Hand-over note, after visiting a pump-hire contractor that clears flooded underpasses and car parks for city drainage departments.

Today their crews wade in to place pumps. They want a six-wheeled, radio-controlled machine that drives in, pumps, and drives out with nobody in the water.

- Volume: 60 a year, at a build cost of 50,000 euros or less.
- Pumping: 700 m³/h against 5.5 m, through two hoses with DN200 Storz couplings. The pipes see up to 0.6 bar.
- Depth: start in 250 mm of water, and reach full flow in 450 mm.
- Endurance: six hours of pumping on one filling.
- Intake: one person clears it without tools. Fingers must not reach anything that turns (ISO 13857).
- Driving: 1.5 m/s, turning on the spot, ramps of 15 degrees. It drags its hoses on the level, a pull of 4 kN.
- Deep water: it stays afloat with full tanks if the road falls away.
- Recovery: its own winch, 15.6 kN, with the rope up to 30 degrees above or below level.
- Safety: on a stop button or lost radio link, everything stops, and it holds on a ramp.
- Transport: a trailer bed 2.6 m long and 1.75 m wide, which carries 1,300 kg including fuel and oil.
- Their stores: 24 V equipment, and wheels with 25 x 11.5-8 tyres, four studs on a 110 mm circle and 60 degree cone nuts. Their whip aerials have magnet feet and move from machine to machine, so they should hold anywhere on top.
- Surroundings: outdoors, in silt, leaves and road grit.

The maker is a sheet-metal and welding shop with its own machining. It will not pay for press dies or plastic moulds at this number, and its press brake cannot fold the last wall of a closed box.

## Design

**What the flood asks**

The budget is 880 kg dry, with 120 kg of diesel and oil. A first sum of the parts comes nearer 1,000 kg dry, so I size for 1,120 kg: 11 kN, or 1.83 kN a tyre. With 8 % rolling resistance, towing needs 4 + 0.9 = 4.9 kN. A bare ramp needs 11 x sin 15° + 0.9 = 3.7 kN.

**Getting 700 m³/h out of a shallow sheet**

1. **The pumps go down to the water.** Fixed at hull height, the impellers' tops stand 390 mm above the road and miss the 250 mm start. Two pumps hang in a cradle that tips 8 degrees about a pivot 1,135 mm ahead of their faces. With its skids on the road and the tyres sunk 25 mm, the tops are at about 219 mm. One pump for the whole flow needs an impeller √2 larger, 267 mm, with its top near 300 mm, so it loses.

2. **A 32/16 cylinder lifts the cradle.** Its lever is shortest when raised: 5 kN x 0.342 m = 1.7 kN m, enough for 170 kg at 1 m. Cradle and pipes weigh about 80 kg. Lowering is limited to 30 bar, a push of 2.4 kN.

3. **The pumps sit in a bolted block.** A 189 mm impeller in a 192 mm ring leaves 1.5 mm, which welding would upset. Two 15 mm plates each have their seats milled in one set-up, and spigoted pillars hold them in line. Each pump lifts 97 L/s by 5.5 m, 5.2 kW of water power. Its motor gives 45 N m at 2,000 rpm, 9.4 kW, so the pump must reach 56 % efficiency. Thrust is 60 kPa x 0.028 m² = 1.7 kN, on 6205 bearings with a static rating of 7.8 kN. Against their dynamic 14.8 kN it counts as 1.2 x 1.7 = 2.04 kN, which gives about 3,200 hours.

4. **Ball joints on the pivot's axis join the moving pipes to the fixed ones.** They hold no end load, so each outlet pulls on the bow with 60 kPa x 0.032 m² = 1.9 kN from pressure alone. A 10 mm knee in the tunnel leads this into the first two cross members. The pipes' 4 mm walls see 1.5 MPa; the joints' tightness at 0.6 bar is to be tested.

5. **A stainless basket surrounds the intake.** It has 8 mm slots beside the impellers and 25 mm squares from 120 mm away. Two plungers release it, and it slides off aft. Hands could then reach impellers that still turn, so a fail-safe switch in the pumps' back plate looks at a steel tab on the basket's lid, 3 mm away. Once the tab moves aft, a safety relay opens the stop circuit.

**Dragging hoses on six tyres**

6. **It steers by skidding, with one oil motor a side.** Turning on the spot scrubs four end tyres: 4 x 1.83 kN x 0.7 x 0.686 m = 3.5 kN m. Over the 1.264 m track that is 2.8 kN a side. With 0.45 kN of rolling resistance it takes 1.03 kN m, against 1.08 rated. Both sides together pull 2 x 1,080 / 0.3175 = 6.8 kN. Six hub motors would need six brakes and far more hose, which the cost aim rules out.

7. **ANSI 80 O-ring chains link the axles.** They keep their own grease in. The motor's torque pulls 1,080 / 0.073 = 14.8 kN, against 78 kN breaking load. The motor slides to tension its chain. The end axles' housings are eccentric by 7 mm, so they take up 14 mm from outside the hull.

8. **The shafts are sized for one jammed wheel taking a side's whole torque.** At the rear axle's 45 mm neck, 14.8 kN x 104 mm gives 172 MPa in bending, with 60 MPa in torsion. The 35 mm neck in the wheel's hub has 128 MPa in torsion and some 55 from its nut. Combined, that is 201 and 229 MPa; 42CrMo4 of this size yields at 650. The chain puts 29.6 kN on the roller bearing and 14.8 kN on the ball bearing. In reverse, the wheel's push adds 3.4 kN x 160 / 125 = 4.4 kN to the latter, which brings it to its static rating of 19 kN. This is a weak spot: a wheel jammed at full torque may dent that bearing. It must become a 6308, rated 24 kN, in a larger housing. A 15 mm side frame carries axles and motors, not the 5 mm skin.

**Floating, and still breathing**

9. **Floats sit above the tyres.** Outside the tyres, floats 300 mm deep would make the machine 2.15 m wide. Up to 740 mm above the tyres' soles, the chain cases displace 0.22 m³, the hull above them 0.41, the tyres about 0.38 and the floats 0.08. With pumps and axles that roughly carries 1,120 kg.

10. **Air enters high and leaves aft.** The deck's upper tier feeds the oil cooler, its lower tier the engine bay. The stern grille's 0.1 m² passes 1 m³/s at 10 m/s. Its sill is at 885 mm, 145 mm above the waterline, and the duct's floor climbs to a coaming at 1,000 mm.

11. **The deck is 1.5 mm steel**, so a magnet foot holds anywhere on it. Aluminium with a steel patch is lighter but fixes the aerial's place. Two 600 N gas springs give 417 N m shut, against about 460 N m for a deck of some 50 kg, so a light lift by hand starts it. Open, they hold it with 262 against 220, and they lock at full stroke, so a cold or leaking spring can't drop it on whoever works below. The hinge ears stop on the stern at the same angle; that both springs lock before they touch is to be checked, and the ears' tails must be shortened to stop a little later.

**Pulling itself out, and stopping**

12. **The winch stands on a steel shelf with a 10 mm back on eight M12 studs.** With the rope 30 degrees down, each upper stud carries about 6.6 kN. Doubler and knees behind the bow lead this into the floor. With the rope 30 degrees up, an 8 mm plate behind the fairlead would bend at about 11 kN. Its strength in bending goes with the square of its thickness, so it is 12 mm thick: 11 x (12/8)² = 25 kN.

13. **A stop or the basket's switch cuts the supply of the valves and of the winch's contactor.** The relief valves open without current, the other valves centre, the brakes close and the engine's fuel shuts off. Brakes hold 1,500 N m a side; a ramp asks 450. A lost radio link must open the same circuit, through a stop contact in the receiver that is still to be specified.

14. **Hoses pass the floor through eight bulkhead elbows.** Six run on to the pumps' motors, in waves with 80 mm of slack, and two feed the cylinder. Looms follow the hull's sides and reach the deck at its hinge.

**Bought**

- 35 kW diesel pack; the water pumps' motors take 2 x 11 kW of oil power
- Tandem oil pump, motors, valves, 18 kW cooler, cylinder
- Winch, wheels, chains, bearings, ball joints, Storz couplings, 24 V electrics

**Making 60 a year**

- Hull, floats, tanks: aluminium sheet, laser-cut, folded and welded. Each tank's fourth wall is a separate piece, as the brake can't close it.
- Deck sides and hatch hoods: turret punch, with standard tools for slots and louvres.
- Axle housings: sand cast, then turned in eccentric jaws.
- Pump casings and impellers: investment cast, as their curved vanes can't be folded.
- Shafts, hubs, sprockets: turned, with splines hobbed or broached.

**Assembly and service**

1. Weld the side frames to the flat hull sides and mill their seats; then weld and paint the hull.
2. Bolt on the floats from inside.
3. Push in the axle cartridges from outside; fit motors and chains.
4. Build the pump block on the bench, bolt it into the cradle, and pin the cradle in the tunnel.
5. Fit outlets and winch, then tanks, battery, duct and engine from above.
6. Add trays, valves, cooler and panel; then wheels and deck.

In service the deck lifts 55 degrees, and the skids unbolt when worn.

**Check against the brief**

- 700 m³/h at 5.5 m: to be tested.
- Start in 250 mm: 219 mm by geometry; to be tested, as it counts on the tyres sinking. The pumps don't prime themselves.
- Full flow in 450 mm: estimated at 400 mm with the basket held 80 mm off the road; to be tested. In the shallowest water expect half.
- Six hours: the pick-up tube reaches about 57 of the tank's 60 L, which at about 8.4 L/h gives 6.8 hours; to be tested.
- Intake: clearing without tools is met. With the basket on, its openings keep to ISO 13857. Its switch opens the stop circuit as soon as it leaves its place. How fast the impellers then run down has to be tested, and until that is known a stop must be pressed first: a weak spot. If a hand can get there sooner, the basket needs a lock that holds it until they stand.
- 1.5 m/s: met, 60 rpm gives 2.0 m/s.
- Towing and ramps: the motors give 6.8 kN against 4.9 and 3.7. Grip is to be tested, as deep water takes load off the tyres. Turning on the spot: by calculation, at 95 % of the rated torque and without hose pull; to be tested. If the tyres grip with more than 0.74, it needs larger motors. While towing it needs wide turns.
- Afloat: by calculation; trim, roll and the duct on a ramp are to be tested.
- Winch: 15.6 kN is met on the drum's first layer of rope, from 30 degrees down to 30 up, where the fairlead's plate bears 25 kN. With the rope wound home, 560 N m over 40 mm leaves 14 kN.
- Stop and holding: with a stop button, met by layout for wheels, pumps, lift and winch; with a lost radio link, open until the receiver's stop contact is specified. Both are to be tested, first with raised wheels and then on a ramp.
- Trailer: met, 2.26 m from hook to rear lifting eyes and 1.55 m over the floats. Mass is estimated at 1,120 kg; to be weighed.
- Hose couplings, wheels, 24 V, aerials: met, by Storz DN200, 8 inch rims with four cone nuts on 110 mm, electrics to be bought for 24 V and the steel deck.
- Silt and grit: O-ring chains, double-lip seals on hardened tracks and silicon carbide pump seals face them; to be tested.
- Cost: not costed; quotes and shop hours have to be summed against 50,000 euros before release. One motor a side, two like pumps and folded sheet without dies serve it.

design.py (build123d, millimetres) builds the pieces and their assembly, and ends with product, the parts list, where each made piece names the folder of its shop programs. Part 1 of 7:

FILE: design.py
"""Six-wheeled amphibious flood drainage robot. The bow, with winch and hose couplings, is at -x; the left side is at -y."""

from functools import cache
from math import acos, atan2, cos, degrees, dist, hypot, pi, radians, sin, sqrt, tan

from build123d import *


SHEET, BAR, CAST_ALLOY = "aluminium 5052-H32", "aluminium 6061-T6", "aluminium A356"
STEEL, DECK_STEEL, MACHINE_STEEL, SHAFT_STEEL, STAINLESS = "mild steel S235", "steel DC01", "steel C45", "alloy steel 42CrMo4", "stainless steel 304"
STRONG_STEEL, HARD_STAINLESS, ACETAL, FOAM, RUBBER = "structural steel S355", "stainless steel 420", "acetal (POM)", "foam", "rubber EPDM"

SIDES = (-1, 1)
X, Y, Z = Vector(1, 0, 0), Vector(0, 1, 0), Vector(0, 0, 1)
COARSE = {3: 0.5, 4: 0.7, 5: 0.8, 6: 1, 8: 1.25, 10: 1.5, 12: 1.75, 16: 2}
CLINCH_HOLE = {5: 6.4, 6: 8.7, 10: 14, 12: 17}
CLEAR = {3: 3.4, 4: 4.5, 5: 5.5, 6: 6.6, 8: 9, 10: 11, 12: 13.5, 16: 17.5}


def circle_of(count, d, start=0, centre=(0, 0)):
    """Evenly spaced points on a pitch circle."""
    turns = [radians(start + 360 * k / count) for k in range(count)]
    return [(centre[0] + d / 2 * cos(a), centre[1] + d / 2 * sin(a)) for a in turns]


def grid(xs, ys):
    return [(x, y) for x in xs for y in ys]


def both(half, middle=0):
    return (middle - half, middle + half)


def shifted(points, x, y=0):
    return [(x + u, y + v) for u, v in points]


def row(count, pitch, middle=0):
    return [middle + (k - (count - 1) / 2) * pitch for k in range(count)]


# Wheels
TYRE_D, WHEEL_Y, LUGS = 635, 632, 30
AXLE_Z = TYRE_D / 2
RIM_D, BEAD_D, RIM_HALF, BEAD_HALF, RIM_WINDOWS = 232, 203.2, 120, 113, 8
RIM_SEAT, RIM_DISC, RIM_BORE = 23, 12, 58
RIM_BOSS_D, RIM_BOSS_BORE, RIM_BOSS_Z, NUT_POCKET = 104, 70, 58, 25
DISH, DISH_T, SPOKE_W, SPOKE_H = [(112, 50), (150, 66), (190, 97)], 8, 5, 9  # the spokes' crests, as (diameter, z)
WINDOW_NOSE, WINDOW_W, WINDOW_FROM, CHANNEL_FROM = 32, 42, 62, 70
LIP_SLOT_R, LIP_SLOT_W, LIP_SLOT_ARC = 109, 4, 26
WHEEL_STUDS = circle_of(4, 110, 45)  # 4 x 110 wheel pattern
STUD_KNURL, STUD_PITCH, STUD_L, NUT_CONE = 13, 1.25, 40, (14, 20)  # M12 x 1.25 studs; the nuts seat on 60 degree cones
CONE_H = (NUT_CONE[1] - NUT_CONE[0]) / 2 / tan(radians(30))

# Chain drive, ANSI 80 (ISO 606 16A-1) with O-rings that keep its grease in. The end axles are set by their eccentric housings, the motor in slots
CHAIN_PITCH, ROLLER_D, TEETH = 25.4, 15.88, 18
PITCH_D = CHAIN_PITCH / sin(pi / TEETH)
AXLE_PITCHES, MOTOR_PITCHES, MOTOR_RISE = 27, 19, 40
AXLE_PITCH = AXLE_PITCHES * CHAIN_PITCH
AXLE_X = (-AXLE_PITCH, 0, AXLE_PITCH)
MOTOR_X = -MOTOR_PITCHES * CHAIN_PITCH * cos(radians(MOTOR_RISE))
MOTOR_Z = AXLE_Z + MOTOR_PITCHES * CHAIN_PITCH * sin(radians(MOTOR_RISE))
SPROCKET_D, TOOTH_W, TOOTH_SEAT, SPROCKET_HUB = 156, 14.5, 8.1, 66
SPROCKET_W = 42  # a chain is 36.5 wide, and its connecting link stands out 2.4 more
MOTOR_FACE, MOTOR_PILOT, MOTOR_FLANGE, MOTOR_HALF = -105, 160, 19, 90
MOTOR_BOLTS = circle_of(4, 200, 45)
BRACKET_T, BRACKET_X, BRACKET_W = 8, (-135, 100), 320  # x runs down the chain from the motor
MOTOR_PLATE_T, MOTOR_PLATE_HALF, SLIDE_BOLTS = 12, 135, grid((-70, 30), both(115))
SLACK, TAKE_UP = 3, 22  # the motor's travel toward the axle and away from it: 3 % of its chain
BRACKET_Z = MOTOR_FACE + MOTOR_PLATE_T
JACK_T, JACK_W, JACK_H, JACK_SCREW = 12, 60, 32, 50
JACK_X, JACK_Z = BRACKET_X[0] - SLACK - 2, BRACKET_Z + 6

# Hull: the outer faces of bow and stern, from the bottom up
HULL_Y, HULL_X, HULL_BOTTOM, HULL_TOP = 475, 900, 140, 1245
SIDE_T, HULL_T, HULL_R, RIM_LIP = 5, 4, 5, 30
INSIDE_Y = HULL_Y - SIDE_T
BOW = [(-HULL_X, HULL_BOTTOM), (-HULL_X, 650), (-985, 955), (-840, HULL_TOP)]
STERN = [(HULL_X, HULL_BOTTOM), (HULL_X, 760), (980, 1057), (886, HULL_TOP)]  # the stern's knee
EYE_T, EYE_R, EYE_HOLE, EYE_OUT, EYE_ROOT, EYE_Y, EYE_UP = 10, 36, 38, 38, 45, 458, 57
TUNNEL_Y, TUNNEL_Z = 305, 500  # pump tunnel
FLOOR_Z = TUNNEL_Z + HULL_T
RAIL_T, RAIL_L, RAIL_BOTTOM, RAIL_BAR = 15, 1760, 160, 60  # frame
RAIL_Y = INSIDE_Y - RAIL_T
MEMBER_H, MEMBER_W, MEMBER_T = 60, 50, 5
BED_Z = FLOOR_Z + MEMBER_H
STRINGER_W, STRINGER_T, STRINGER_Z, STRINGER_L = 50, 4, 905, 1800
RIM_W, RIM_T, RIM_X = 20, 3, (BOW[3][0] + RIM_LIP + 1, STERN[3][0] - RIM_LIP - 1)
DOUBLER_T, DOUBLER_Z, KNEE_Y, KNEE_DEPTH = 10, (525, 646), row(5, 120), 18
DRAINS, FLOAT_DRAIN, BUNG_D = grid(both(385), [HULL_BOTTOM + 22]), (343, 700), 25  # the hull drains through its stern

# Axle cartridge: z runs outward from the hull's side
JOURNAL_D, BEARING_D, BEARING_W, SLIP = 40, 80, 18, 0.03  # 6208 beside the wheel
DRIVE_D, ROLLER_W, DRIVE_SHOULDER = 50, 16, 58  # NJ1010 beside the chains, which pull 14.8 kN up to 125 from it
AXLE_SEAT, DRIVE_SEAT = JOURNAL_D + 0.01, DRIVE_D + 0.01  # the middle of k6
INNER_BEARING, OUTER_BEARING, HOUSING_END, END_PLAY = -11, 113, 139, 0.3
PILOT_D, HOUSING_FLANGE_D, HOUSING_FLANGE_T, HOUSING_D, HOUSING_PCD = 172, 240, 14, 112, 204
ECCENTRIC, SETTINGS = 7, 18  # an end housing, turned on from hole to hole outside the hull, draws its chain out by up to 14 mm, or 2 %
FLANGE_AT = (ECCENTRIC, 0)
HOUSING_BOLTS = circle_of(6, HOUSING_PCD, 0, FLANGE_AT)
THROWS = (-X, Z, X)  # from each axle toward the middle of its flange, with new chains
RING_D, RING_CORD, RING_GROOVE, BOLT_SEAL_T = 220, 3, (4.2, 2.3), 1.5  # the O-ring runs round the bolts, and each bolt has a bonded seal
PLATE_CORD, CRUSH_CHAMFER, SLEEVE_CORD, SLEEVE_GROOVE = 2, 2.7, 2.5, (43.9, 3.4)
SEAL_SCREWS = circle_of(4, 96, 45)
SEAL_D, SEAL_W, SEAL_PLATE_T, NOSE_D = 72, 8, 12, 55  # lip seals: 55 x 72 x 8 at the wheel, 60 x 72 x 8 at the chains
COLLAR_D, COLLAR_W, WASHER_D, WASHER_T = 60, 12, 64, 6
LANES = [INNER_BEARING - COLLAR_W - (k + 0.5) * SPROCKET_W for k in range(3)]  # the motor's, the front and the rear chain
STACK_END = LANES[2] - SPROCKET_W / 2
SLEEVE_START, HUB_START, HUB_END, HUB_FLANGE_D, HUB_FLANGE_T = OUTER_BEARING + BEARING_W, 153, 190, 138, 12
HUB_FACE = WHEEL_Y + RIM_SEAT - HULL_Y
AXLE_THREAD, AXLE_END, HUB_WASHER = 24, 220, (25, 50, 10)  # DIN 7349
CASTLE_H, CASTLE_BODY, SPLIT_PIN_D = 15, 9, 5  # DIN 937 M24 x 1.5, tightened to 250 N m and on to the nearer of two cross holes
NUT_SEAT = HUB_END + HUB_WASHER[2]
SPLIT_PIN_Z = NUT_SEAT + (CASTLE_BODY + CASTLE_H) / 2
SPLINE_PLAY = 0.06
AXLE_SPLINE = dict(module=1, teeth=38, angle=25, shift=-0.125, tip=39.75, root=35.25, minor=37.5, major=40.1)  # after DIN 5480 40 x 1 x 38, with the 25 degree flanks and the depth of the hob
DRIVE_SPLINE = dict(AXLE_SPLINE, teeth=48, tip=49.75, root=45.25, minor=47.5, major=50.1)  # 50 x 1 x 48 under the sprockets, cut with the same hob
MOTOR_SPLINE = dict(module=25.4 / 12, teeth=17, angle=30, shift=0, tip=37.9, root=33, minor=34, major=38.3)  # ANSI B92.1, 17 teeth 12/24, as on the motor's shaft
SPLINE_D, SPLINE_BORE = AXLE_SPLINE["tip"], AXLE_SPLINE["minor"]  # the bearings pass over it
RELIEFS = [(45, 20, INNER_BEARING - 13), (35, 20, HUB_START + 3)]  # round grooves in which the hob runs out: diameter, radius, middle

# Side floats: the outer face, from the bottom edge round
FLOAT_Y, FLOAT_T, FLOAT_BEVEL, FLOAT_BOTTOM, FLOAT_LOW, FLOAT_HIGH = 775, 2.5, 35, 655, 1035, 1135
FLOAT_FACE = [(-770, FLOAT_BOTTOM), (770, FLOAT_BOTTOM), (840, 773), (840, 1053), (797, FLOAT_HIGH), (-252, FLOAT_HIGH), (-359, FLOAT_LOW), (-810, FLOAT_LOW), (-840, 978), (-840, 773)]
STEP_EDGE = 5
BACK_T, NUT_RAIL_T, NUT_RAIL_W, NUT_RAIL_L = 4, 12, 40, 1460
FLOAT_BOLT_X, FLOAT_BOLT_Z, RIB_X = (-690, 0, 690), (705, 995), (-190, 230)

# Louvred hatches on the floats; each hood covers a tight lid with a breather
HATCH_Y, HATCH_HALF, HATCH_FRAME_HALF, HATCH_STUD_Y, HATCH_OPEN_HALF = 592, 82, 110, 97, 68
HATCH_T, HATCH_H, HATCH_FRAME_T, HOOD_DRAIN, BREATHER_D, SPONGE_SET = 1.5, 28, 3, 5, 12, 2
LOUVRE_L, LOUVRE_W, LOUVRE_H, LOUVRE_PITCH = 130, 16, 5, 23
HATCHES = {  # middle, seat, half length of the frame, ends of the hood's foot, ends of its top, louvres
    "front": dict(x=-606, z=FLOAT_LOW + FLOAT_BEVEL, half=180, foot=(-147, 173), top=(-122, 169), louvres=12),
    "rear": dict(x=541, z=FLOAT_HIGH + FLOAT_BEVEL, half=229, foot=(-201, 221), top=(-175, 197), louvres=15),
}
HATCH_STUDS = {name: grid(row(3, h["half"] - 16), both(HATCH_STUD_Y)) for name, h in HATCHES.items()}

# Vent deck: the plans of its two tiers, left half, from the bow
DECK_T, DECK_Y, DECK_BOTTOM, DECK_TOP, BROW_BOTTOM = 1.5, 479, 1247, 1345, 1304
SILL_X, SILL_W, SILL_T = (-838, 862), 20, 3  # flat bar behind each side's foot
DECK_PLAN = [(-994, -403), (-840, -DECK_Y), (888, -DECK_Y), (920, -447)]
ROOF_Y, EAVES_Z, ROOF_Z, ROOF_INSET, ROOF_SEAT = 395, 1450, 1480, 35, 30
ROOF_PLAN = [(-795, -285), (-715, -ROOF_Y), (813, -ROOF_Y), (855, -335)]
SLOT_L, SLOT_W, SLOT_PITCH, SLOT_ROWS = 30, 8, 40.5, row(5, 17)
DECK_COLUMNS, DECK_SLOT_Z, BLANK_COLUMNS = row(40, SLOT_PITCH, 22), 1296, (24, 25)
ROOF_COLUMNS, ROOF_SLOT_Z = row(35, SLOT_PITCH, 9), 1398
ROOF_TABS, ROOF_TAB, TAB_PLAY = row(18, 2 * SLOT_PITCH, 49), 20, 0.5  # tabs in slots of the ledge keep the long walls straight for welding
BROW_HOLE, BROW_HOLE_Z = 22, 1313
BAR_W, BAR_T, BAR_Y, BAR_X = 30, 2, 432, (-830, 914)
BAR_Z = DECK_TOP - DECK_T - BAR_W
HINGE, HINGE_Y, EAR_T, DECK_OPENS, TAIL_R = (952, 1270), 230, 4, 55, 10
PIN_D, LUG_T, LUG_GAP, LUG_R, TONGUE_T = 16, 8, 22, 16, 20  # clevis joints of deck and lift
STRUT_FOOT, STRUT_HEAD, STRUT_Y = (820, 945), (225, 1284), 418  # gas springs
STRUT_LUG_Y = STRUT_Y + 10
LATCH_X, LATCH_Z, LATCH_PIVOT_Z, KEEPER_Z = -812, 1174, 1212, 1283
LATCH_SCREWS, KEEPER_SCREWS = grid(both(20, LATCH_X), [LATCH_Z]), grid(both(13, LATCH_X), [KEEPER_Z])
WARNING_X, CAMERA_SCREWS, WARNING_SCREWS = 30, grid([0], both(12)), grid([0], both(55))
SPOT_Z, AERIAL, DECK_GROMMET = 1325, (303, -300), (-835, 60)
TIE_X, TIE_Z = [DECK_COLUMNS[k] for k in (2, 10, 19, 37)], DECK_SLOT_Z + sum(SLOT_ROWS[3:]) / 2  # cable ties round the top web of the left side

# Control panel on the bow's slope: u across, v up the slope from the knee
PANEL_V, PANEL_W, PANEL_H, PANEL_T, PANEL_EDGE, GASKET_T, GASKET_SET = 208, 700, 204, 5, 28, 3, 2.4
PANEL_SCREWS = grid(row(5, 168), both(PANEL_H / 2 - 13))
DISPLAY_AT, STOP_AT, ISOLATOR_AT, SOCKET_AT, BUTTON_D = (200, 0), (-130, 28), (-265, 0), (0, 22), 22.5  # the panel's layout
BUTTONS, LARGE_STEM = grid(row(6, 48, -70), [-42]), 40

# Winch and tow hitch
WINCH_X, WINCH_Z, WINCH_SEAT = -1020, 699, 619
ROPE_D, COIL_D, DRUM_HALF, DRUM_FLANGE = 6, 86, 72, 7
WINCH_BOLTS = grid(both(57.15, WINCH_X), both(127))  # 254 x 114.3 winch pattern
SHELF_T, SHELF_X, SHELF_Y, SHELF_BOTTOM, SHELF_NOSE = 6, -1108, 235, 550, 24
FAIRLEAD_PLATE_T, FAIRLEAD_PLATE_R = 12, 15
SHELF_Z = WINCH_SEAT - FAIRLEAD_PLATE_T
SHELF_COLUMNS, SHELF_ROWS, GUSSET_Y = row(4, 120), (578, 628), 100  # one row of bolts under the shelf and one over it
SHELF_BOLTS = grid(SHELF_COLUMNS, SHELF_ROWS)
SHELF_BACK_T, SHELF_BACK_Z, STUD_PLATE, STUD_PLATE_T = 10, (520, 645), (44, 76), 8
SHELF_ROOT = -HULL_X - SHELF_BACK_T
SHELF_EYE, SHELF_EYE_D = (-1072, 586), 8
FAIRLEAD_X, FAIRLEAD_Z, FAIRLEAD_Y, FAIRLEAD_TOP, FAIRLEAD_FOOT_Y = -1126, 644, 112, 670, 146
FAIRLEAD_T, FAIRLEAD_HALF, CHEEK_Y, CHEEK_X, ROPE_SLOT = 3, 36, 72, -38, (124, 18)
GUIDE_D, GUIDE_PIN, UPRIGHT_AT, LEVEL_AT = 20, 8, (-53, 66), (-27, 16)  # the rollers: two upright at (x, y), two level at (x, z)
THIMBLE_AT, THIMBLE, THIMBLE_RISE, HOOK_SWING = 42, (50, 26), 20, 90  # wound home, the hook is folded across the rollers toward the right
FAIRLEAD_BOLTS = grid(both(84), [FAIRLEAD_Z])  # 168 fairlead pattern
HITCH_Z, HITCH_T = 472, 10
HITCH_BOLTS = grid(both(54), both(14, HITCH_Z))
BACKER_BOTTOM = HITCH_Z - 40

# Outlets
PIPE_Y, PIPE_Z, PIPE_D, PIPE_T, PIPE_X = 137, 295, 204, 4, (-962, -695)
SPIGOT_D, SPIGOT_L, SPIGOT_LEAD = 202.5, 68, (1.5, 5)  # the tubes' ends are turned to size, with a lead-in for the seals
PIPE_FLANGE, PIPE_FLANGE_T, PIPE_BOLTS = 256, 10, grid(both(108), both(108))
COUPLING_D, COUPLING_X = 245, -994
PIPE_FLOAT, WIDE_WASHER = 3.5, (10.5, 30, 2.5)  # an outlet finds its ball joint, and is then bolted tight under ISO 7093 washers
KNEE_FOOT, KNEE_TOE, KNEE_SNIPE = HULL_BOTTOM + 10, 20, 8  # the knee between the outlets; its notch clears the welds of the hitch's backer

# Pump cradle: it is long, so that the pumps come down nearly level
PIVOT_X, LIFT_ANGLE, RAM_BORE, RAM_ROD = -620, 8, 32, 16
PUMP_X, PLATE_T, HOOD_L, HOOD_T, MOUTH_Z, SKIRT_Z, BACK_LIP_Z, PLATE_TOP, PLATE_R = 515, 15, 218, 4, 183, 285, 320, 435, 45
HOOD_R, HOOD_GROOVE, HOOD_PLAY, CRADLE_Y = 130, (5, 2), 0.5, 2 * PIPE_Y
BACK_X = PUMP_X + PLATE_T + HOOD_L
PILLARS, PILLAR_D, PILLAR_SEAT, PILLAR_SPIGOT, PILLAR_THREAD = grid(both(244), [408]), 28, 18, 12, 22
BLOCK_BOLT_Z, BLOCK_THREAD = (334, 366), 17
BLOCK_BOLTS = grid((PUMP_X + PLATE_T / 2, BACK_X + PLATE_T / 2), BLOCK_BOLT_Z)
CLEVIS_Z, CLEVIS_FOOT, CLEVIS_SCREWS = (361, 431), 10, grid([0], (376, 416))
ARM_T, ARM_ROOT, ARM_EYE, ARM_END = 10, (310, 390), 30, BACK_X + PLATE_T + 7
SWING_X, HANGER_X, HANGER_Z = (-395, 185), (-310, -70), (285, 418)  # the pipes end 100 short of the casings, which come off forward through that gap
HOSE_BORE, HOSE_WALL, BAND_W, BAND_T = 203.2, 6, 24, 1  # 8 inch hose
PIVOT_D, PIVOT_HEAD, PIVOT_HEAD_H, BUSH_D, BUSH_FLANGE, BOSS_D, BOSS_L = 25, 40, 7, 32, (44, 2), 50, 34
SHIM_T = 3  # a pack of 0 to 6 on each side takes up the scatter of the welded hull and cradle
BOSS_Y = CRADLE_Y + ARM_T + BUSH_FLANGE[1] + SHIM_T + 0.3
RAM_FOOT, RAM_HEAD = (230, 458), (470, 405)
HOOD_X, TOE_X = BACK_X - HOOD_L / 2, PUMP_X + PLATE_T + 3
SKID_X, SKID_Y, SKID_BAR, SKID_PROUD, SKID_ANGLE = (495, 1000), CRADLE_Y + ARM_T, 18, 6, 7.5  # the skids lie flat on the road when the tyres have sunk 25


def over_skid(x, height=0):
    """The point of (x, z) so high over the skids' soles."""
    return (x, MOUTH_Z - SKID_PROUD + height + (x - TOE_X) * tan(radians(SKID_ANGLE)))


SCREEN_T, BASKET_Y, SIDE_TOP, MOTOR_NOTCH = 2, SKID_Y - 4, 295, 56
LID_X, RISER_X, HEEL_X, LID_Z, BASKET_TOP = ARM_END + 3, 890, 995, 349, 455
BASKET = [over_skid(TOE_X, SKID_PROUD), over_skid(HEEL_X, SKID_PROUD), (HEEL_X, BASKET_TOP), (RISER_X, BASKET_TOP), (RISER_X, LID_Z), (LID_X, LID_Z)]
PEG_AT, PEG_SLOT, CATCH_AT = (TOE_X + 13, 240), 14, (975, 268)  # the basket's toe forks over two pegs, and two plungers behind the stern hold its heel
CATCH_THREAD, CATCH_L, CATCH_PIN, CATCH_PLAY = 16, 14, 8, 0.3  # they are screwed in until the basket has this play
SWITCH_AT, SWITCH_THREAD, SWITCH_L, SWITCH_TAIL, SWITCH_GAP = (0, 360), 18, 60, 14, 3  # M18 x 1, through the back plate between the hoods; it looks at a tab on the basket's lid
FINGER_SLOT, FINGER_PITCH, MESH, MESH_PITCH = 8, 11, 25, 29  # ISO 13857: slots of 8 beside the impellers, squares of 25 from 120 away
ELBOW_X, ELBOW_Y, FLOOR_GLAND_Y = -208, [*row(4, 40, -160), *row(4, 40, 160)], 0
FLOOR_PORTS = grid([ELBOW_X], [*ELBOW_Y, FLOOR_GLAND_Y])

# Axial pump, 350 m3/h against 5.5 m at 2000 rpm. On its skids the impeller is covered by water 220 deep: it starts there, and draws half of that flow;
# the whole flow needs 400 of water, with the basket held 80 off the road. z runs toward the stern from the casing's seat
CASING_BORE, CASING_L, CASING_FLANGE_D, CASING_FLANGE_T, CASING_SPIGOT, SOCKET_LAP = 192, 230, 260, 12, 6, 60
CASING_BOLTS = circle_of(6, 234)
VANES, VANE_T, VANE_Z, VANE_ANGLE, BULB_D, BULB_Z, BULB_WALL = 7, 5, (-168, -90), 42, 100, (-222, -70), 6  # the vanes meet the swirl at their angle, and turn it straight
IMPELLER_D, IMPELLER_Z, BLADES, BLADE_SWEEP, BLADE_NOSE, BLADE_T = 189, (-66, 0), 4, 76, -9, (3, 5.5, 6.5, 6, 3.5)
INLET_PITCH, ROOT_PITCH, TIP_PITCH = 155, 310, 185  # the blades' camber: their pitch grows from the inlet to the outlet
IMPELLER_BORE, PUMP_JOURNAL, PUMP_BEARING_D, PUMP_BEARING_W = 20, 25, 52, 15  # 6205 bearings
PUMP_SEAT = PUMP_JOURNAL + 0.01  # within k6
PUMP_BEARINGS, TUBE_NOSE, TUBE_D, TUBE_PILOT, TUBE_THROAT = (84, 168), 34, 76, 90, 64
TUBE_FLANGE_Z, TUBE_FLANGE_D, TUBE_FLANGE_T = BACK_X + PLATE_T - PUMP_X, 144, 22
TUBE_END = TUBE_FLANGE_Z + TUBE_FLANGE_T
TUBE_BOLTS = circle_of(4, 124, 45)
SAE_A_PILOT, SAE_A_SPIGOT, SAE_A_BOLTS = 82.55, 6, circle_of(2, 106.4)  # SAE A flange
PILOT_FLOOR, PILOT_RING_D = TUBE_END - SAE_A_SPIGOT - RING_GROOVE[1], 76
FACE_SEAL_D, FACE_SEAL_SEAT, CLIP_D, CLIP_W = 40, 8, 55, 2  # EN 12756 seal, DIN 472 circlip
OIL_ROOM_D, OIL_ROOM_Z, PUMP_LIP_D, PUMP_LIP_W = 42, (45, 75), 47, 7  # oil between the face seal and a lip seal 25 x 47 x 7
CHECK_THREAD, CHECK_PITCH, CHECK_L, WEEP_D, WEEP_Z = 10, 1, 10, 5, TUBE_FLANGE_Z + 9  # DIN 906 plugs
MUFF_D, MUFF_Z, MUFF_BORE, MUFF_FLOAT = 38, (198, 256), 19.05, 2.6  # SAE 19-1 shaft, 3/4 inch; the muff floats between the two shafts' shoulders
IMPELLER_KEYWAY = dict(w=6, depth=3.5, top=12.8)  # DIN 6885 A
MUFF_KEYWAY = dict(w=4.76, depth=2.7, top=11.8)  # 3/16 inch square key
IMPELLER_KEY, MUFF_KEY, GEAR_MOTOR_KEY = (-32, 45), (213, 25), (244, 25)
PUMP_SHAFT_Z = (-90, 228)

# Engine bay
TANK_X, TANK_L, TANK_W, TANK_H, TANK_T = (-722, 742), 770, 285, 290, 3
FOOT_T, FOOT_W, FOOT_X, FOOT_BOLT_Y = 6, 50, 100, 401
NECKS, NECK_D, NECK_THREAD, NECK_H, TANK_PORTS = grid([-80], both(335)), 76, 60, 22, grid(both(300), [250])
OUTLET_D, OUTLET_THREAD, OUTLET_Y, OUTLET_Z = 60, 42, 280, 42  # M42 x 2, ISO 9974-1
OIL_TAPS, FUEL_TAPS, DIP_L = grid([-80], (180, 250)), [(60, 355)], 298  # in the lids: drain and level gauge; the fuel cock
COCK_OUT, COCK_TAIL, COCK_STEM, COCK_HANDLE = 32, 60, 450, 70  # the suction cock's handle stands over the valve tray
PORT_D, PORT_THREAD, PORT_H = 40, 22, 18  # M22 x 1.5 ports, ISO 9974-1: the fitting's collar seals on the flat face
ENGINE_X, MOUNT_Y, MOUNT_H, CRANK_Z, FLYWHEEL_X = (-25, 315), 190, 40, 750, -170
MEMBER_X = [*both(FOOT_X, TANK_X[0]), *ENGINE_X, *both(FOOT_X, TANK_X[1])]
SAE_B_BOLTS = grid(both(73), [CRANK_Z])
EXHAUST_Y, EXHAUST_Z, EXHAUST_D, EXHAUST_T, EXHAUST_X, EXHAUST_R, EXHAUST_TURN, EXHAUST_TIP = 330, 1165, 42, 1.5, (790, 940), 65, 30, 22  # the tip stays within the rear tyres
EXHAUST_FLANGE, EXHAUST_FLANGE_T, EXHAUST_HOLE, EXHAUST_SCREWS = 108, 3, 70, grid(both(42), both(42))
BATTERY, BATTERY_X, BATTERY_Y, PAD_T, PAD_SET = (260, 168, 210), sum(ENGINE_X) / 2, -330, 6, 4
MEMBER_HOLES = [*both(MOUNT_Y), *both(-BATTERY_Y), *both(FOOT_BOLT_Y)]
TRAY_T, TRAY_Y, TRAY_BOLT_Y, TRAY_LIP, VALVE_TRAY, COOLER_TRAY = 3, 448, 437, 28, (-560, 185), (-260, 195)  # middle and half length
TRAY_Z, LEDGE_Z, LEDGE_L = STRINGER_Z + TRAY_T, 1205, 210
TRAY_BOLTS = {tray: grid(both(reach, tray[0]), both(TRAY_BOLT_Y)) for tray, reach in ((VALVE_TRAY, 150), (COOLER_TRAY, 80))}
MANIFOLD, MANIFOLD_X, STATIONS = (70, 380, 140), -500, row(8, 45)
MANIFOLD_SCREWS = grid(both(22), both(135))
CAVITY_THREAD, CAVITY_SEAT, GALLERY_D, GALLERY_X, THREAD_L = 27, (32, 2.2), 14, -11, 16  # M27 x 2 cartridges, with a seat for the O-ring under the head
FOUR_WAY, TWO_WAY = [(25, 39), (23, 65), (21, 91), (19, 118)], [(25, 65), (23, 118)]  # a cavity's steps, as diameter and depth: one for each port, with a 30 degree lead-in for the seal
REAMING = (0.4, 0.5)  # what the reamer takes, and how far it stops short of the floor
A_LEVEL, P_LEVEL, B_LEVEL, T_LEVEL = (MANIFOLD[2] - 30 - 26 * k for k in range(4))
GALLERIES = [(P_LEVEL, GALLERY_D, MANIFOLD[1] / 2 - 16), (T_LEVEL, 16, MANIFOLD[1] / 2)]  # level, diameter and depth from each end: a wall parts the two pressure galleries

# Cooling, 1 m3/s: the oil cooler draws from the upper tier, the engine bay from the lower, and all the air leaves straight aft through radiator, duct and stern
COOLER, COOLER_BOLTS, FAN_D, FAN_RING, FAN_SEAL_T, FAN_SEAL_SET = (340, 680, 64), grid(both(140), both(358)), 284, 326, 10, 7
FANS = grid([0], both(168))  # both pumps at work put 12.5 kW into the oil
CORE_W, CORE_H, CORE_Z, RADIATOR_X = 422, 370, 1002, 540
DUCT_T, DUCT_Y, DUCT_TOP, DUCT_FLANGE, DUCT_SEAL_T, DUCT_SEAL_SET = 2, 265, 1215, 27, 20, 15
DUCT_X = RADIATOR_X + DUCT_SEAL_SET + DUCT_T
DUCT_RAMP, DUCT_WINDOW_V = [(DUCT_X, 800), (660, 1000)], (129, 176)  # its floor climbs to a coaming, and falls from there to the grille's sill
DUCT_FRAME_T, DUCT_FRAME_V, GRILLE_W = 3, (102, 199), 22
DUCT_SCREWS = [grid(row(5, 124), [114]) + grid(both(DUCT_Y - 14), (190, 275)), grid(both(DUCT_Y - 14), [60])]  # below and above the stern's knee
GRILLES = [(112, grid(row(4, 118), row(6, 27, 207.5))), (96, grid(row(4, 102), row(6, 26.5, 97)))]  # below and above the stern's knee: 0.1 m2
CEILING_X, CEILING_Y, CEILING_Z = (-788, 850), 392, DECK_TOP - DECK_T
CEILING_SCREWS, CEILING_GROMMETS = grid(row(6, 290, 50), both(379)), [(730, 300), (788, 100), (-680, -200)]

# Controls and fittings
SADDLES = [(x, s, z) for s, z in zip(SIDES, (1155, 1010)) for x in row(3, 200, 100)]
BOX, BOX_X, BOX_T, GLAND_X, GLAND_Z = (150, 240, 64), -655, 3, row(4, 27), 36
BOX_SCREWS, LID_SCREWS = grid(both(60), both(BOX[1] / 2 + 12)), grid(both(BOX[0] / 2 - 9), both(BOX[1] / 2 - 9))
BOARD, BOARD_T, BOARD_HOLES, BOARD_Z = (120, 160), 1.6, grid(both(55), both(75)), 13
RADIO_Y, RELAYS_Y, MODULE_SCREWS = -320, 320, grid(both(62), [0])
TOOL_PORTS, BILGE_PORT, STERN_PORT_V, BILGE_AT = grid([-290], both(28)), (385, 0), 225, grid([500], both(410))
DECK_FILL = (NECKS[0][1], 60)  # diesel and oil are on the stern's left, the exhaust is on its right
SIDE_OUTLET = (877, 1164)


def at(origin, z=Z, x=None):
    """A plane by its origin and normal."""
    return Plane(origin=origin, x_dir=x, z_dir=z)


def side_view(y):
    """The plane at y that carries (x, z); its normal is -y."""
    return at((0, y, 0), -Y, X)


def end_view(x):
    """The plane at x that carries (y, z); its normal is +x."""
    return at((x, 0, 0), X, Y)


def slope_view(edge, v):
    """The outer face of a slope of bow or stern, v up from its lower end."""
    knee, top = (Vector(x, 0, z) for x, z in edge)
    up, across = (top - knee).normalized(), Y if knee.X > 0 else -Y
    return at(knee + up * v, across.cross(up), across)


def edges_of(points):
    return list(zip(points, [*points[1:], points[0]]))


def whole(half):
    """A plan from its left half."""
    return half + [(x, -y) for x, y in reversed(half)]


def outline(points, plane=Plane.XY):
    """A polygon; a third number rounds that corner."""
    with BuildSketch(plane) as sketch:
        Polygon(*[p[:2] for p in points], align=None)
        for p in points:
            if len(p) > 2:
                fillet(sketch.vertices().sort_by_distance((*p[:2], 0))[0], p[2])
    return sketch.sketch


def panel_of(w, h, r, plane=Plane.XY, middle=(0, 0)):
    """A rectangle with round corners."""
    with BuildSketch(plane) as sketch:
        with Locations(middle):
            RectangleRounded(w, h, r)
    return sketch.sketch


def discs(plane, points, d):
    with BuildSketch(plane) as sketch:
        with Locations(*points):
            Circle(d / 2)
    return sketch.sketch


def slots(plane, points, length, width, angle=0):
    with BuildSketch(plane) as sketch:
        with Locations(*points):
            SlotOverall(length, width, rotation=angle)
    return sketch.sketch


def lug_outline(root, eye, r, plane=Plane.XY):
    """A lug: straight from the ends of its root to a round end about its eye."""
    def touch(p, way):
        a = atan2(p[1] - eye[1], p[0] - eye[0]) + way * acos(r / dist(p, eye))
        return (eye[0] + r * cos(a), eye[1] + r * sin(a))

    a, b = root[0], root[-1]
    way = 1 if (b[0] - a[0]) * (eye[1] - a[1]) > (b[1] - a[1]) * (eye[0] - a[0]) else -1
    with BuildSketch(plane) as sketch:
        with BuildLine():
            sides = Polyline(touch(a, -way), *root, touch(b, way))
            TangentArc(sides @ 1, sides @ 0, tangent=sides % 1)
        make_face()
    return sketch.sketch


def cut(sketch, depth):
    """Cuts a sketch into the piece, against its normal."""
    extrude(sketch, amount=-depth, mode=Mode.SUBTRACT)


def drill(plane, points, d, depth):
    cut(discs(plane, points, d), depth)


def tap(plane, points, d, depth):
    """Blind threads, drilled three pitches deeper."""
    drill(plane, points, d, depth)
    drill(plane, points, round(d - COARSE[d] + 0.01, 1), depth + 3 * COARSE[d])


def chamfered(profile):
    """A turned profile of (diameter, z) as (radius, z); a third number chamfers that corner."""
    corners, points = [Vector(p[0] / 2, p[1]) for p in profile], []
    for k, (p, corner) in enumerate(zip(profile, corners)):
        ends = [corner + (n - corner).normalized() * p[2] for n in (corners[k - 1], corners[(k + 1) % len(corners)])] if len(p) > 2 else [corner]
        points += [(v.X, v.Y) for v in ends]
    return points


def turn(profile, plane=Plane.XY, mode=Mode.ADD):
    """Revolves a profile of (diameter, z) about the plane's normal."""
    revolve(outline(chamfered(profile), at(plane.origin, -plane.y_dir, plane.x_dir)), Axis(plane.origin, plane.z_dir), mode=mode)


def pointed_hole(mouth, d, depth, angle):
    """A hole that ends in the drill's point."""
    turn([(0, 0), (0, -depth - d / 2 / tan(radians(angle / 2))), (d, -depth), (d, 0)], mouth, Mode.SUBTRACT)


def normal_of(facet):
    return sum((a.cross(b) for a, b in edges_of(facet)), Vector()).normalized()


def inset(points, by):
    """A flat polygon with each edge moved inward by its own amount."""
    points = [Vector(p) for p in points]
    inward = [normal_of(points).cross(b - a).normalized() for a, b in edges_of(points)]
    moved = []
    for k, p in enumerate(points):
        m, n, c = inward[k - 1], inward[k], inward[k - 1].dot(inward[k])
        moved.append(p + (m * (by[k - 1] - c * by[k]) + n * (by[k] - c * by[k - 1])) / (1 - c * c))
    return moved


def folded(facets, t, inward, r=None, beside=()):
    """A folded sheet from the flat facets of one of its faces; the metal lies toward inward of the first.
    Each facet is bent off the first earlier one that shares an edge with it. Other shared edges, and those shared with the facets beside, are corner seams."""
    r = r or t
    facets, beside = ([[Vector(p) for p in f] for f in some] for some in (facets, beside))
    shared = lambda f, g: next(((m, n) for m, (a, b) in enumerate(edges_of(f)) for n, (c, d) in enumerate(edges_of(g)) if (a == d and b == c) or (a == c and b == d)), None)
    alike = lambda f, g: g[::-1] if f[shared(f, g)[0]] == g[shared(f, g)[1]] else g
    corner = lambda f, g: radians(normal_of(f).get_angle(normal_of(alike(f, g))))
    if normal_of(facets[0]).dot(inward) > 0:
        facets[0].reverse()
    parents = [None] + [next(i for i in range(j) if shared(facets[i], facets[j])) for j in range(1, len(facets))]
    for j in range(1, len(facets)):
        facets[j] = alike(facets[parents[j]], facets[j])
    back, bends = [[0] * len(f) for f in facets], []
    for i, f in enumerate(facets):
        for j, g in enumerate(facets + beside):
            if i != j and shared(f, g):
                m, n = shared(f, g)
                if j < len(facets) and parents[j] == i:
                    convex = (sum(g, Vector()) / len(g) - f[m]).dot(normal_of(f)) < 0
                    back[i][m] = back[j][n] = (r + t * convex) * tan(corner(f, g) / 2)
                    bends.append((i, m, j, n, convex))
                elif j != parents[i]:
                    back[i][m] = t * tan(corner(f, g) / 2) + (0.15 if j < len(facets) else 0.02)
    flats = [inset(f, by) for f, by in zip(facets, back)]
    solids = [Solid.extrude(Face(Wire.make_polygon(f)), normal_of(f) * -t) for f in flats]
    for i, m, j, n, convex in bends:
        (a, b), (d, c), out = edges_of(flats[i])[m], edges_of(flats[j])[n], normal_of(flats[i])
        along, count = (b - a).normalized(), len(flats[i])
        relief = [t * any(k == i and e == (m + way) % count for k, e, *_ in bends) for way in SIDES]
        start, end = a + along * max(relief[0], (c - a).dot(along)), b - along * max(relief[1], (b - d).dot(along))
        strip = Face(Wire.make_polygon([start, end, end - out * t, start - out * t]))
        axis = Axis(a - out * (r + t), along) if convex else Axis(a + out * r, -along)
        solids.append(Solid.revolve(strip, degrees(corner(facets[i], facets[j])), axis))
    return solids[0].fuse(*solids[1:], tol=1e-5)


def band(points, y0, y1):
    """The facets of a strip that follows points of (x, z), from y0 to y1."""
    return [[(a[0], y0, a[1]), (b[0], y0, b[1]), (b[0], y1, b[1]), (a[0], y1, a[1])] for a, b in zip(points, points[1:])]


def trough(points, x0, x1):
    """The facets of a strip that follows points of (y, z), from x0 to x1."""
    return [[(x0, *a), (x0, *b), (x1, *b), (x1, *a)] for a, b in zip(points, points[1:])]


def level(plan, z):
    return [(p[0], p[1], z) for p in plan]


def skirt(upper, lower):
    """The facets between two closed rings of corners."""
    return [[a, b, d, c] for (a, b), (c, d) in zip(edges_of(upper), edges_of(lower))]


def wall_view(a, b, z):
    """The outer face of the upright wall from a to b of a plan, about its middle at height z."""
    along = (Vector(*b) - Vector(*a)).normalized()
    return at(((a[0] + b[0]) / 2, (a[1] + b[1]) / 2, z), along.cross(Z), along)


def mirrored(part):
    with BuildPart() as other:
        add(mirror(part, Plane.XZ, mode=Mode.PRIVATE))
    return other.part



PANEL_VIEW, PORT_VIEW = slope_view(BOW[2:], PANEL_V), slope_view(STERN[1:3], STERN_PORT_V)
LOWER_STERN, UPPER_STERN = STERN_SLOPES = slope_view(STERN[1:3], 0), slope_view(STERN[2:], 0)
CHAIN_WAY = Vector(-MOTOR_X, 0, AXLE_Z - MOTOR_Z).normalized()
RAIL_SEATS = [(x + ECCENTRIC * way.X, AXLE_Z + ECCENTRIC * way.Z) for x, way in zip(AXLE_X, THROWS)]
RAIL_HOLES = [p for seat, way in zip(RAIL_SEATS, THROWS) for p in circle_of(SETTINGS if way.X else len(HOUSING_BOLTS), HOUSING_PCD, 90 * way.Z, seat)]
PIPES = grid(both(PIPE_Y), [PIPE_Z])


def on_pipes(points):
    """A pump's pattern (x across, y up) on both pumps, as (y, z)."""
    return [(y + u, z + v) for y, z in PIPES for u, v in points]


def exhaust_view(out):
    """The plane so far out from the stern, about the tail pipe."""
    view = slope_view(STERN[2:], (EXHAUST_Z - STERN[2][1] - out * UPPER_STERN.z_dir.Z) / UPPER_STERN.y_dir.Z).offset(out)
    return at(view.origin + Y * EXHAUST_Y, view.z_dir, view.x_dir)


EXHAUST_VIEW = exhaust_view(GASKET_T + EXHAUST_FLANGE_T / 2).offset(-GASKET_T - EXHAUST_FLANGE_T / 2)


def make_right_hull_side():
    with BuildPart() as side:
        extrude(outline(STERN + BOW[::-1], side_view(0)), amount=-SIDE_T)
        drill(side_view(0), RAIL_SEATS, PILOT_D + 2, SIDE_T)
        drill(side_view(0), RAIL_HOLES, CLEAR[10] + 1, SIDE_T)
        drill(side_view(0), grid(FLOAT_BOLT_X, FLOAT_BOLT_Z), CLEAR[10], SIDE_T)
        drill(side_view(0), LATCH_SCREWS, CLINCH_HOLE[5], SIDE_T)
    return side.part


def make_left_hull_side():
    with BuildPart() as side:
        add(make_right_hull_side())
        drill(side_view(0), [SIDE_OUTLET], PORT_THREAD + 0.5, SIDE_T)
    return side.part


def make_hull_floor():
    """Two chain cases with the pump tunnel between them."""
    section = [(-INSIDE_Y, HULL_BOTTOM), (-TUNNEL_Y, HULL_BOTTOM), (-TUNNEL_Y, TUNNEL_Z), (TUNNEL_Y, TUNNEL_Z), (TUNNEL_Y, HULL_BOTTOM), (INSIDE_Y, HULL_BOTTOM)]
    with BuildPart() as floor:
        add(folded(trough(section, *both(HULL_X - HULL_T)), HULL_T, Z, HULL_R))
        drill(side_view(-HULL_Y), [(PIVOT_X, PIPE_Z)], BOSS_D + 0.3, 2 * HULL_Y)
        drill(Plane.XY.offset(FLOOR_Z), FLOOR_PORTS, PORT_THREAD + 0.5, HULL_T)
    return floor.part


def make_bow_plate():
    with BuildPart() as bow:
        add(folded(band([*BOW, (BOW[3][0] + RIM_LIP, HULL_TOP)], *both(INSIDE_Y)), HULL_T, X, HULL_R))
        inner = end_view(-HULL_X + HULL_T)
        drill(inner, PIPES, PIPE_D + 2 * PIPE_FLOAT + 1, HULL_T)
        drill(inner, on_pipes(PIPE_BOLTS), CLINCH_HOLE[10], HULL_T)
        drill(inner, HITCH_BOLTS, CLEAR[10], HULL_T)
        drill(inner, SHELF_BOLTS, CLEAR[12], HULL_T)
        cut(panel_of(PANEL_W - 2 * PANEL_EDGE, PANEL_H - 2 * PANEL_EDGE, 10, PANEL_VIEW), HULL_T)
        drill(PANEL_VIEW, PANEL_SCREWS, CLINCH_HOLE[6], HULL_T)
    return bow.part


def make_stern_plate():
    with BuildPart() as stern:
        add(folded(band([*STERN, (STERN[3][0] - RIM_LIP, HULL_TOP)], *both(INSIDE_Y)), HULL_T, -X, HULL_R))
        cut(outline([(-TUNNEL_Y, 0), (TUNNEL_Y, 0), (TUNNEL_Y, TUNNEL_Z, HULL_R), (-TUNNEL_Y, TUNNEL_Z, HULL_R)], end_view(HULL_X)), HULL_T)
        drill(end_view(HULL_X), DRAINS, PORT_D - 9.7, HULL_T)
        drill(PORT_VIEW, [*TOOL_PORTS, BILGE_PORT], PORT_THREAD + 0.5, HULL_T)
        drill(UPPER_STERN, [DECK_FILL], LARGE_STEM + 0.5, HULL_T)
        for face, screws, (length, places) in zip(STERN_SLOPES, DUCT_SCREWS, GRILLES):
            drill(face, screws, CLEAR[6] + 1, HULL_T)
            with BuildSketch(face) as grille:
                with Locations(*places):
                    RectangleRounded(length, GRILLE_W, 4)
            cut(grille.sketch, HULL_T)
        cut(slots(EXHAUST_VIEW, [(0, 3)], EXHAUST_HOLE + 10, EXHAUST_HOLE, 90), HULL_T)
        drill(EXHAUST_VIEW, EXHAUST_SCREWS, CLINCH_HOLE[6], HULL_T)
    return stern.part


def make_axle_rail():
    """The side of the frame: it carries the three axle cartridges and the motor's bracket, and the cross members are welded to it."""
    half, pad, rise = RAIL_L / 2, PILOT_D / 2 + RAIL_BAR, radians(MOTOR_RISE)
    peak = Vector(MOTOR_X, 0, MOTOR_Z) + CHAIN_WAY * (BRACKET_X[0] - 12) + CHAIN_WAY.cross(Y) * (BRACKET_W / 2 + 12)
    lobe = [(peak.X + (peak.Z - BED_Z) / tan(rise), BED_Z, 60), (peak.X, peak.Z, 15), (peak.X - (peak.Z - BED_Z) * tan(rise), BED_Z, 10)]
    low = RAIL_BOTTOM + 35
    with BuildPart() as rail:
        extrude(outline([(-half, RAIL_BOTTOM, 10), (half, RAIL_BOTTOM, 10), (half, BED_Z, 10), *lobe, (-half, BED_Z, 10)], side_view(0)), amount=-RAIL_T)
        drill(side_view(0), RAIL_SEATS, PILOT_D, RAIL_T)
        drill(side_view(0), RAIL_HOLES, 10, RAIL_T)
        for x, top in zip(both(AXLE_PITCH / 2), (AXLE_Z + 80, BED_Z - RAIL_BAR)):
            cut(panel_of(AXLE_PITCH - 2 * pad, top - low, 60, side_view(0), (x, (top + low) / 2)), RAIL_T)
        drill(side_view(0), [(MOTOR_X, MOTOR_Z)], 210, RAIL_T)
    return rail.part


def make_cross_member():
    with BuildPart() as member:
        with BuildSketch(side_view(RAIL_Y)):
            Rectangle(MEMBER_W, MEMBER_H)
            with Locations((MEMBER_T, 0)):
                Rectangle(MEMBER_W, MEMBER_H - 2 * MEMBER_T, mode=Mode.SUBTRACT)
        extrude(amount=2 * RAIL_Y)
        drill(Plane.XY.offset(MEMBER_H / 2), grid([0], MEMBER_HOLES), CLINCH_HOLE[10], MEMBER_T)
    return member.part


def angle_section(w, t, x):
    return outline([(0, 0), (w, 0), (w, -t), (t, -t), (t, -w), (0, -w)], end_view(x))

STRINGER_HOLES = grid(sorted({way * x for x, _ in TRAY_BOLTS[VALVE_TRAY] for way in SIDES}), [INSIDE_Y - TRAY_BOLT_Y])
LEDGE_HOLES = grid(sorted({x - COOLER_TRAY[0] for x, _ in TRAY_BOLTS[COOLER_TRAY]}), [INSIDE_Y - TRAY_BOLT_Y])


def make_stringer():
    with BuildPart() as stringer:
        extrude(angle_section(STRINGER_W, STRINGER_T, -STRINGER_L / 2), amount=STRINGER_L)
        drill(Plane.XY, STRINGER_HOLES, CLINCH_HOLE[6], STRINGER_T)
    return stringer.part


def make_cooler_ledge():
    with BuildPart() as ledge:
        extrude(angle_section(STRINGER_W, STRINGER_T, -LEDGE_L / 2), amount=LEDGE_L)
        drill(Plane.XY, LEDGE_HOLES, CLINCH_HOLE[6], STRINGER_T)
    return ledge.part


def make_rim_angle():
    with BuildPart() as angle:
        extrude(angle_section(RIM_W, RIM_T, (RIM_X[0] - RIM_X[1]) / 2), amount=RIM_X[1] - RIM_X[0])
    return angle.part


def make_motor_bracket():
    """A channel whose legs are welded to the axle rail; the chain leaves by its open end."""
    half, high, web = BRACKET_W / 2, -SIDE_T - RAIL_T - BRACKET_Z, Plane.XY.offset(BRACKET_T)
    with BuildPart() as bracket:
        add(folded(trough([(-half, high), (-half, 0), (half, 0), (half, high)], *BRACKET_X), BRACKET_T, Y, 1.5 * BRACKET_T))
        cut(slots(web, [((SLACK - TAKE_UP) / 2, 0)], MOTOR_PILOT + SLACK + TAKE_UP, MOTOR_PILOT), BRACKET_T)
        drill(web, SLIDE_BOLTS, CLINCH_HOLE[12], BRACKET_T)
    return bracket.part


def make_motor_plate():
    """Carries the motor, and slides on the bracket; its four bolts are worked from the engine bay."""
    half, top = [(JACK_X, -JACK_W / 2), (-MOTOR_HALF - 5, -MOTOR_PLATE_HALF, 10), (BRACKET_X[1], -MOTOR_PLATE_HALF, 15)], Plane.XY.offset(BRACKET_Z)
    with BuildPart() as plate:
        extrude(outline(half + [(x, -y, *r) for x, y, *r in reversed(half)], top), amount=-MOTOR_PLATE_T)
        drill(top, [(0, 0)], MOTOR_PILOT + 0.3, MOTOR_PLATE_T)
        drill(top, MOTOR_BOLTS, 12, MOTOR_PLATE_T)
        cut(slots(top, shifted(SLIDE_BOLTS, (TAKE_UP - SLACK) / 2), CLEAR[12] + SLACK + TAKE_UP, CLEAR[12]), MOTOR_PLATE_T)
    return plate.part


def make_jack_lug():
    """Its screw bears on the bracket's edge, and draws the motor away from the axle."""
    top = MOTOR_FACE + JACK_H
    with BuildPart() as jack:
        extrude(outline([(-JACK_W / 2, MOTOR_FACE), (JACK_W / 2, MOTOR_FACE), (JACK_W / 2, top, 12), (-JACK_W / 2, top, 12)], end_view(JACK_X)), amount=-JACK_T)
        drill(end_view(JACK_X), [(0, JACK_Z)], 10, JACK_T)
    return jack.part


def make_hitch_backer():
    with BuildPart() as backer:
        extrude(outline([(-150, TUNNEL_Z), (150, TUNNEL_Z), (90, BACKER_BOTTOM, 10), (-90, BACKER_BOTTOM, 10)], end_view(0)), amount=DOUBLER_T)
        drill(end_view(DOUBLER_T), HITCH_BOLTS, CLEAR[10], DOUBLER_T)
    return backer.part


def make_pivot_doubler():
    """Leads the pivot's load into the folds of the tunnel's wall."""
    with BuildPart() as doubler:
        extrude(panel_of(220, TUNNEL_Z - HULL_BOTTOM - 30, 30, side_view(0), (PIVOT_X, (TUNNEL_Z + HULL_BOTTOM) / 2)), amount=-DOUBLER_T)
        drill(side_view(0), [(PIVOT_X, PIPE_Z)], BOSS_D + 0.3, DOUBLER_T)
    return doubler.part


def make_ram_beam():
    """Stands on the floor over a ram lug, from one engine bearer to the other."""
    x0, x1 = ENGINE_X[0] + MEMBER_W / 2, ENGINE_X[1] - MEMBER_W / 2
    with BuildPart() as beam:
        extrude(outline([(x0, FLOOR_Z), (x1, FLOOR_Z), (x1, BED_Z), (x0, BED_Z)], side_view(0)), amount=LUG_T / 2, both=True)
    return beam.part


def make_bow_doubler():
    with BuildPart() as doubler:
        extrude(panel_of(2 * INSIDE_Y - 40, DOUBLER_Z[1] - DOUBLER_Z[0], 10, end_view(0), (0, sum(DOUBLER_Z) / 2)), amount=DOUBLER_T)
        drill(end_view(DOUBLER_T), SHELF_BOLTS, CLEAR[12], DOUBLER_T)
    return doubler.part


def make_bow_knee():
    """Leads the winch's pull from the doubler into the floor and the first cross member."""
    skin, web, (low, high) = HULL_T - HULL_X, MEMBER_X[0] - MEMBER_W / 2, DOUBLER_Z
    back = skin + DOUBLER_T
    with BuildPart() as knee:
        extrude(outline([(skin, FLOOR_Z), (web, FLOOR_Z), (web, BED_Z - 8), (back + KNEE_DEPTH, BED_Z + 4, 10), (back + KNEE_DEPTH, SHELF_ROWS[1]), (back + 6, high), (back, high), (back, low - 2), (skin, low - 2)], side_view(DOUBLER_T / 2)), amount=DOUBLER_T)
    return knee.part


def make_tunnel_knee():
    """Stands in the tunnel under the middle bow knee. It leads the outlets' thrust and the winch's moment from the bow into the first two cross members."""
    skin, end, step = HULL_T - HULL_X, MEMBER_X[1] + MEMBER_W / 2, BACKER_BOTTOM - KNEE_SNIPE
    back = skin + DOUBLER_T
    notch = [(back + KNEE_SNIPE, TUNNEL_Z), (back, TUNNEL_Z - KNEE_SNIPE), (back, step, KNEE_SNIPE / 2), (skin, step)]
    with BuildPart() as knee:
        extrude(outline([(skin, KNEE_FOOT), (skin + KNEE_TOE, KNEE_FOOT), (end, TUNNEL_Z - KNEE_TOE), (end, TUNNEL_Z), *notch], side_view(DOUBLER_T / 2)), amount=DOUBLER_T)
    return knee.part


def lug(root, eye, r, hole, t):
    """A flat lug in the side view, centred on y = 0."""
    with BuildPart() as plate:
        extrude(lug_outline(root, eye, r, side_view(-t / 2)), amount=-t)
        drill(side_view(-t / 2), [eye], hole, t)
    return plate.part


def make_lifting_eye():
    return lug([(-EYE_ROOT, 0), (EYE_ROOT, 0)], (0, EYE_OUT), EYE_R, EYE_HOLE, EYE_T)


def make_hinge_lug():
    root = [slope_view(STERN[2:], v).origin for v in (95, 170)]
    return lug([(p.X, p.Z) for p in root], HINGE, LUG_R, PIN_D + 0.3, LUG_T)


def make_ram_lug():
    return lug([(RAM_FOOT[0] - 60, TUNNEL_Z), (RAM_FOOT[0] + 40, TUNNEL_Z)], RAM_FOOT, LUG_R + 6, PIN_D + 0.3, LUG_T)


def make_strut_lug():
    return lug([(STRUT_FOOT[0] - 30, STRINGER_Z), (STRUT_FOOT[0] + 30, STRINGER_Z)], STRUT_FOOT, LUG_R, 8, LUG_T)


BOSS_THREAD = 22
PIVOT_BOSS = [(0, 0), (BOSS_D, 0, 1), (BOSS_D, -BOSS_L, 1), (0, -BOSS_L)]


def make_pivot_boss():
    with BuildPart() as boss:
        turn(PIVOT_BOSS)
        tap(Plane.XY, [(0, 0)], 16, BOSS_THREAD)
    return boss.part


PORT_BOSS, OUTLET_BOSS = ([(thread, PORT_H), (d, PORT_H, 1), (d, 0), (d - 10, 0), (d - 10, -TANK_T, 0.5), (thread, -TANK_T)] for d, thread in ((PORT_D, PORT_THREAD), (OUTLET_D, OUTLET_THREAD)))


def make_port_boss():
    """A port in a tank's wall or lid, or a drain in the stern; its face is outside."""
    with BuildPart() as boss:
        turn(PORT_BOSS)
    return boss.part


def make_outlet_boss():
    with BuildPart() as boss:
        turn(OUTLET_BOSS)
    return boss.part


# ---------------------------------------------------------------- Side floats

FLOAT_BAND = [(p.X, p.Y) for p in inset(FLOAT_FACE, [0] + [-FLOAT_BEVEL] * (len(FLOAT_FACE) - 1))]
FLOAT_BACK_Y = -HULL_Y - BACK_T


def float_facets():
    """The left float's face, floor, bevels and band."""
    face = [(x, -FLOAT_Y, z) for x, z in FLOAT_FACE]
    edge = [(x, FLOAT_BEVEL - FLOAT_Y, z) for x, z in FLOAT_BAND]
    back = [(x, FLOAT_BACK_Y, z) for x, z in FLOAT_BAND]
    floor = [face[0], face[1], edge[1], back[1], back[0], edge[0]]
    return face, floor, skirt(face, edge)[1:], skirt(edge, back)[1:]


def make_left_float_face():
    face, floor, bevels, strip = float_facets()
    step = bevels.pop(STEP_EDGE - 1)
    with BuildPart() as skin:
        add(folded([face, *bevels, floor], FLOAT_T, Y, beside=[step, *strip]))
        drill(Plane.XY.offset(FLOAT_BOTTOM + FLOAT_T), [(FLOAT_DRAIN[0], -FLOAT_DRAIN[1])], BUNG_D, FLOAT_T)
    return skin.part


def make_right_float_face():
    return mirrored(make_left_float_face())


def make_left_float_band():
    face, floor, bevels, strip = float_facets()
    with BuildPart() as skin:
        add(folded(strip, FLOAT_T, -X, beside=[floor, *bevels]))
        for name, h in HATCHES.items():
            seat = at((h["x"], -HATCH_Y, h["z"]))
            cut(panel_of(2 * h["half"] - 100, 2 * HATCH_OPEN_HALF, 20, seat), FLOAT_T)
            drill(seat, HATCH_STUDS[name], 5, FLOAT_T)
    return skin.part


def make_right_float_band():
    return mirrored(make_left_float_band())


def make_left_step_bevel():
    """The bevel at the step has no room in the face's blank, and is let in."""
    face, floor, bevels, strip = float_facets()
    step = bevels.pop(STEP_EDGE - 1)
    with BuildPart() as facet:
        add(folded([step], FLOAT_T, Y, beside=[face, *bevels, *strip]))
    return facet.part


def make_right_step_bevel():
    return mirrored(make_left_step_bevel())


def make_float_back():
    with BuildPart() as back:
        extrude(outline([(*p, 2 * FLOAT_T) for p in FLOAT_BAND], side_view(0)), amount=-BACK_T)
        drill(side_view(0), grid(FLOAT_BOLT_X, FLOAT_BOLT_Z), CLEAR[10] + 1, BACK_T)
    return back.part


def make_float_rib():
    y0, y1, z0, z1 = -FLOAT_BACK_Y, FLOAT_Y - FLOAT_T, FLOAT_BOTTOM + FLOAT_T, FLOAT_HIGH + FLOAT_BEVEL - FLOAT_T
    notch = NUT_RAIL_W / 2 + 8
    notches = [p for z in FLOAT_BOLT_Z[::-1] for p in ((y0, z + notch), (y0 + notch, z + notch, 6), (y0 + notch, z - notch, 6), (y0, z - notch))]
    with BuildPart() as rib:
        extrude(outline([(y0, z0), (y1 - 12, z0), (y1, z0 + 12), (y1, FLOAT_HIGH - 12), (y1 - FLOAT_BEVEL - 10, z1), (y0, z1), *notches], end_view(0)), amount=FLOAT_T / 2, both=True)
        drill(end_view(FLOAT_T), grid([(y0 + y1) / 2 + 10], both(115, (z0 + z1) / 2)), 150, 2 * FLOAT_T)
    return rib.part


def make_float_nut_rail():
    with BuildPart() as rail:
        Box(NUT_RAIL_L, NUT_RAIL_T, NUT_RAIL_W)
        drill(side_view(-NUT_RAIL_T / 2), grid(FLOAT_BOLT_X, [0]), 10, NUT_RAIL_T)
    return rail.part


def hatch_frame(name):
    """The lid under the hood, shut but for its breather."""
    h = HATCHES[name]
    with BuildPart() as frame:
        extrude(panel_of(2 * h["half"], 2 * HATCH_FRAME_HALF, 8), amount=HATCH_FRAME_T)
        top = Plane.XY.offset(HATCH_FRAME_T)
        drill(top, [(0, 0)], BREATHER_D, HATCH_FRAME_T)
        drill(top, HATCH_STUDS[name], CLEAR[5] + 1, HATCH_FRAME_T)
    return frame.part


def hatch_gasket(name):
    """Sponge rubber, squeezed by a third; it grips the studs."""
    h = HATCHES[name]
    with BuildPart() as gasket:
        extrude(panel_of(2 * h["half"] - 4, 2 * HATCH_FRAME_HALF - 4, 6), amount=-GASKET_T)
        cut(panel_of(2 * h["half"] - 60, 2 * HATCH_FRAME_HALF - 48, 6), GASKET_T)
        drill(Plane.XY, HATCH_STUDS[name], 5, GASKET_T)
    return gasket.part


def louvre_x(name):
    return row(HATCHES[name]["louvres"], LOUVRE_PITCH, sum(HATCHES[name]["top"]) / 2 - HATCH_T)
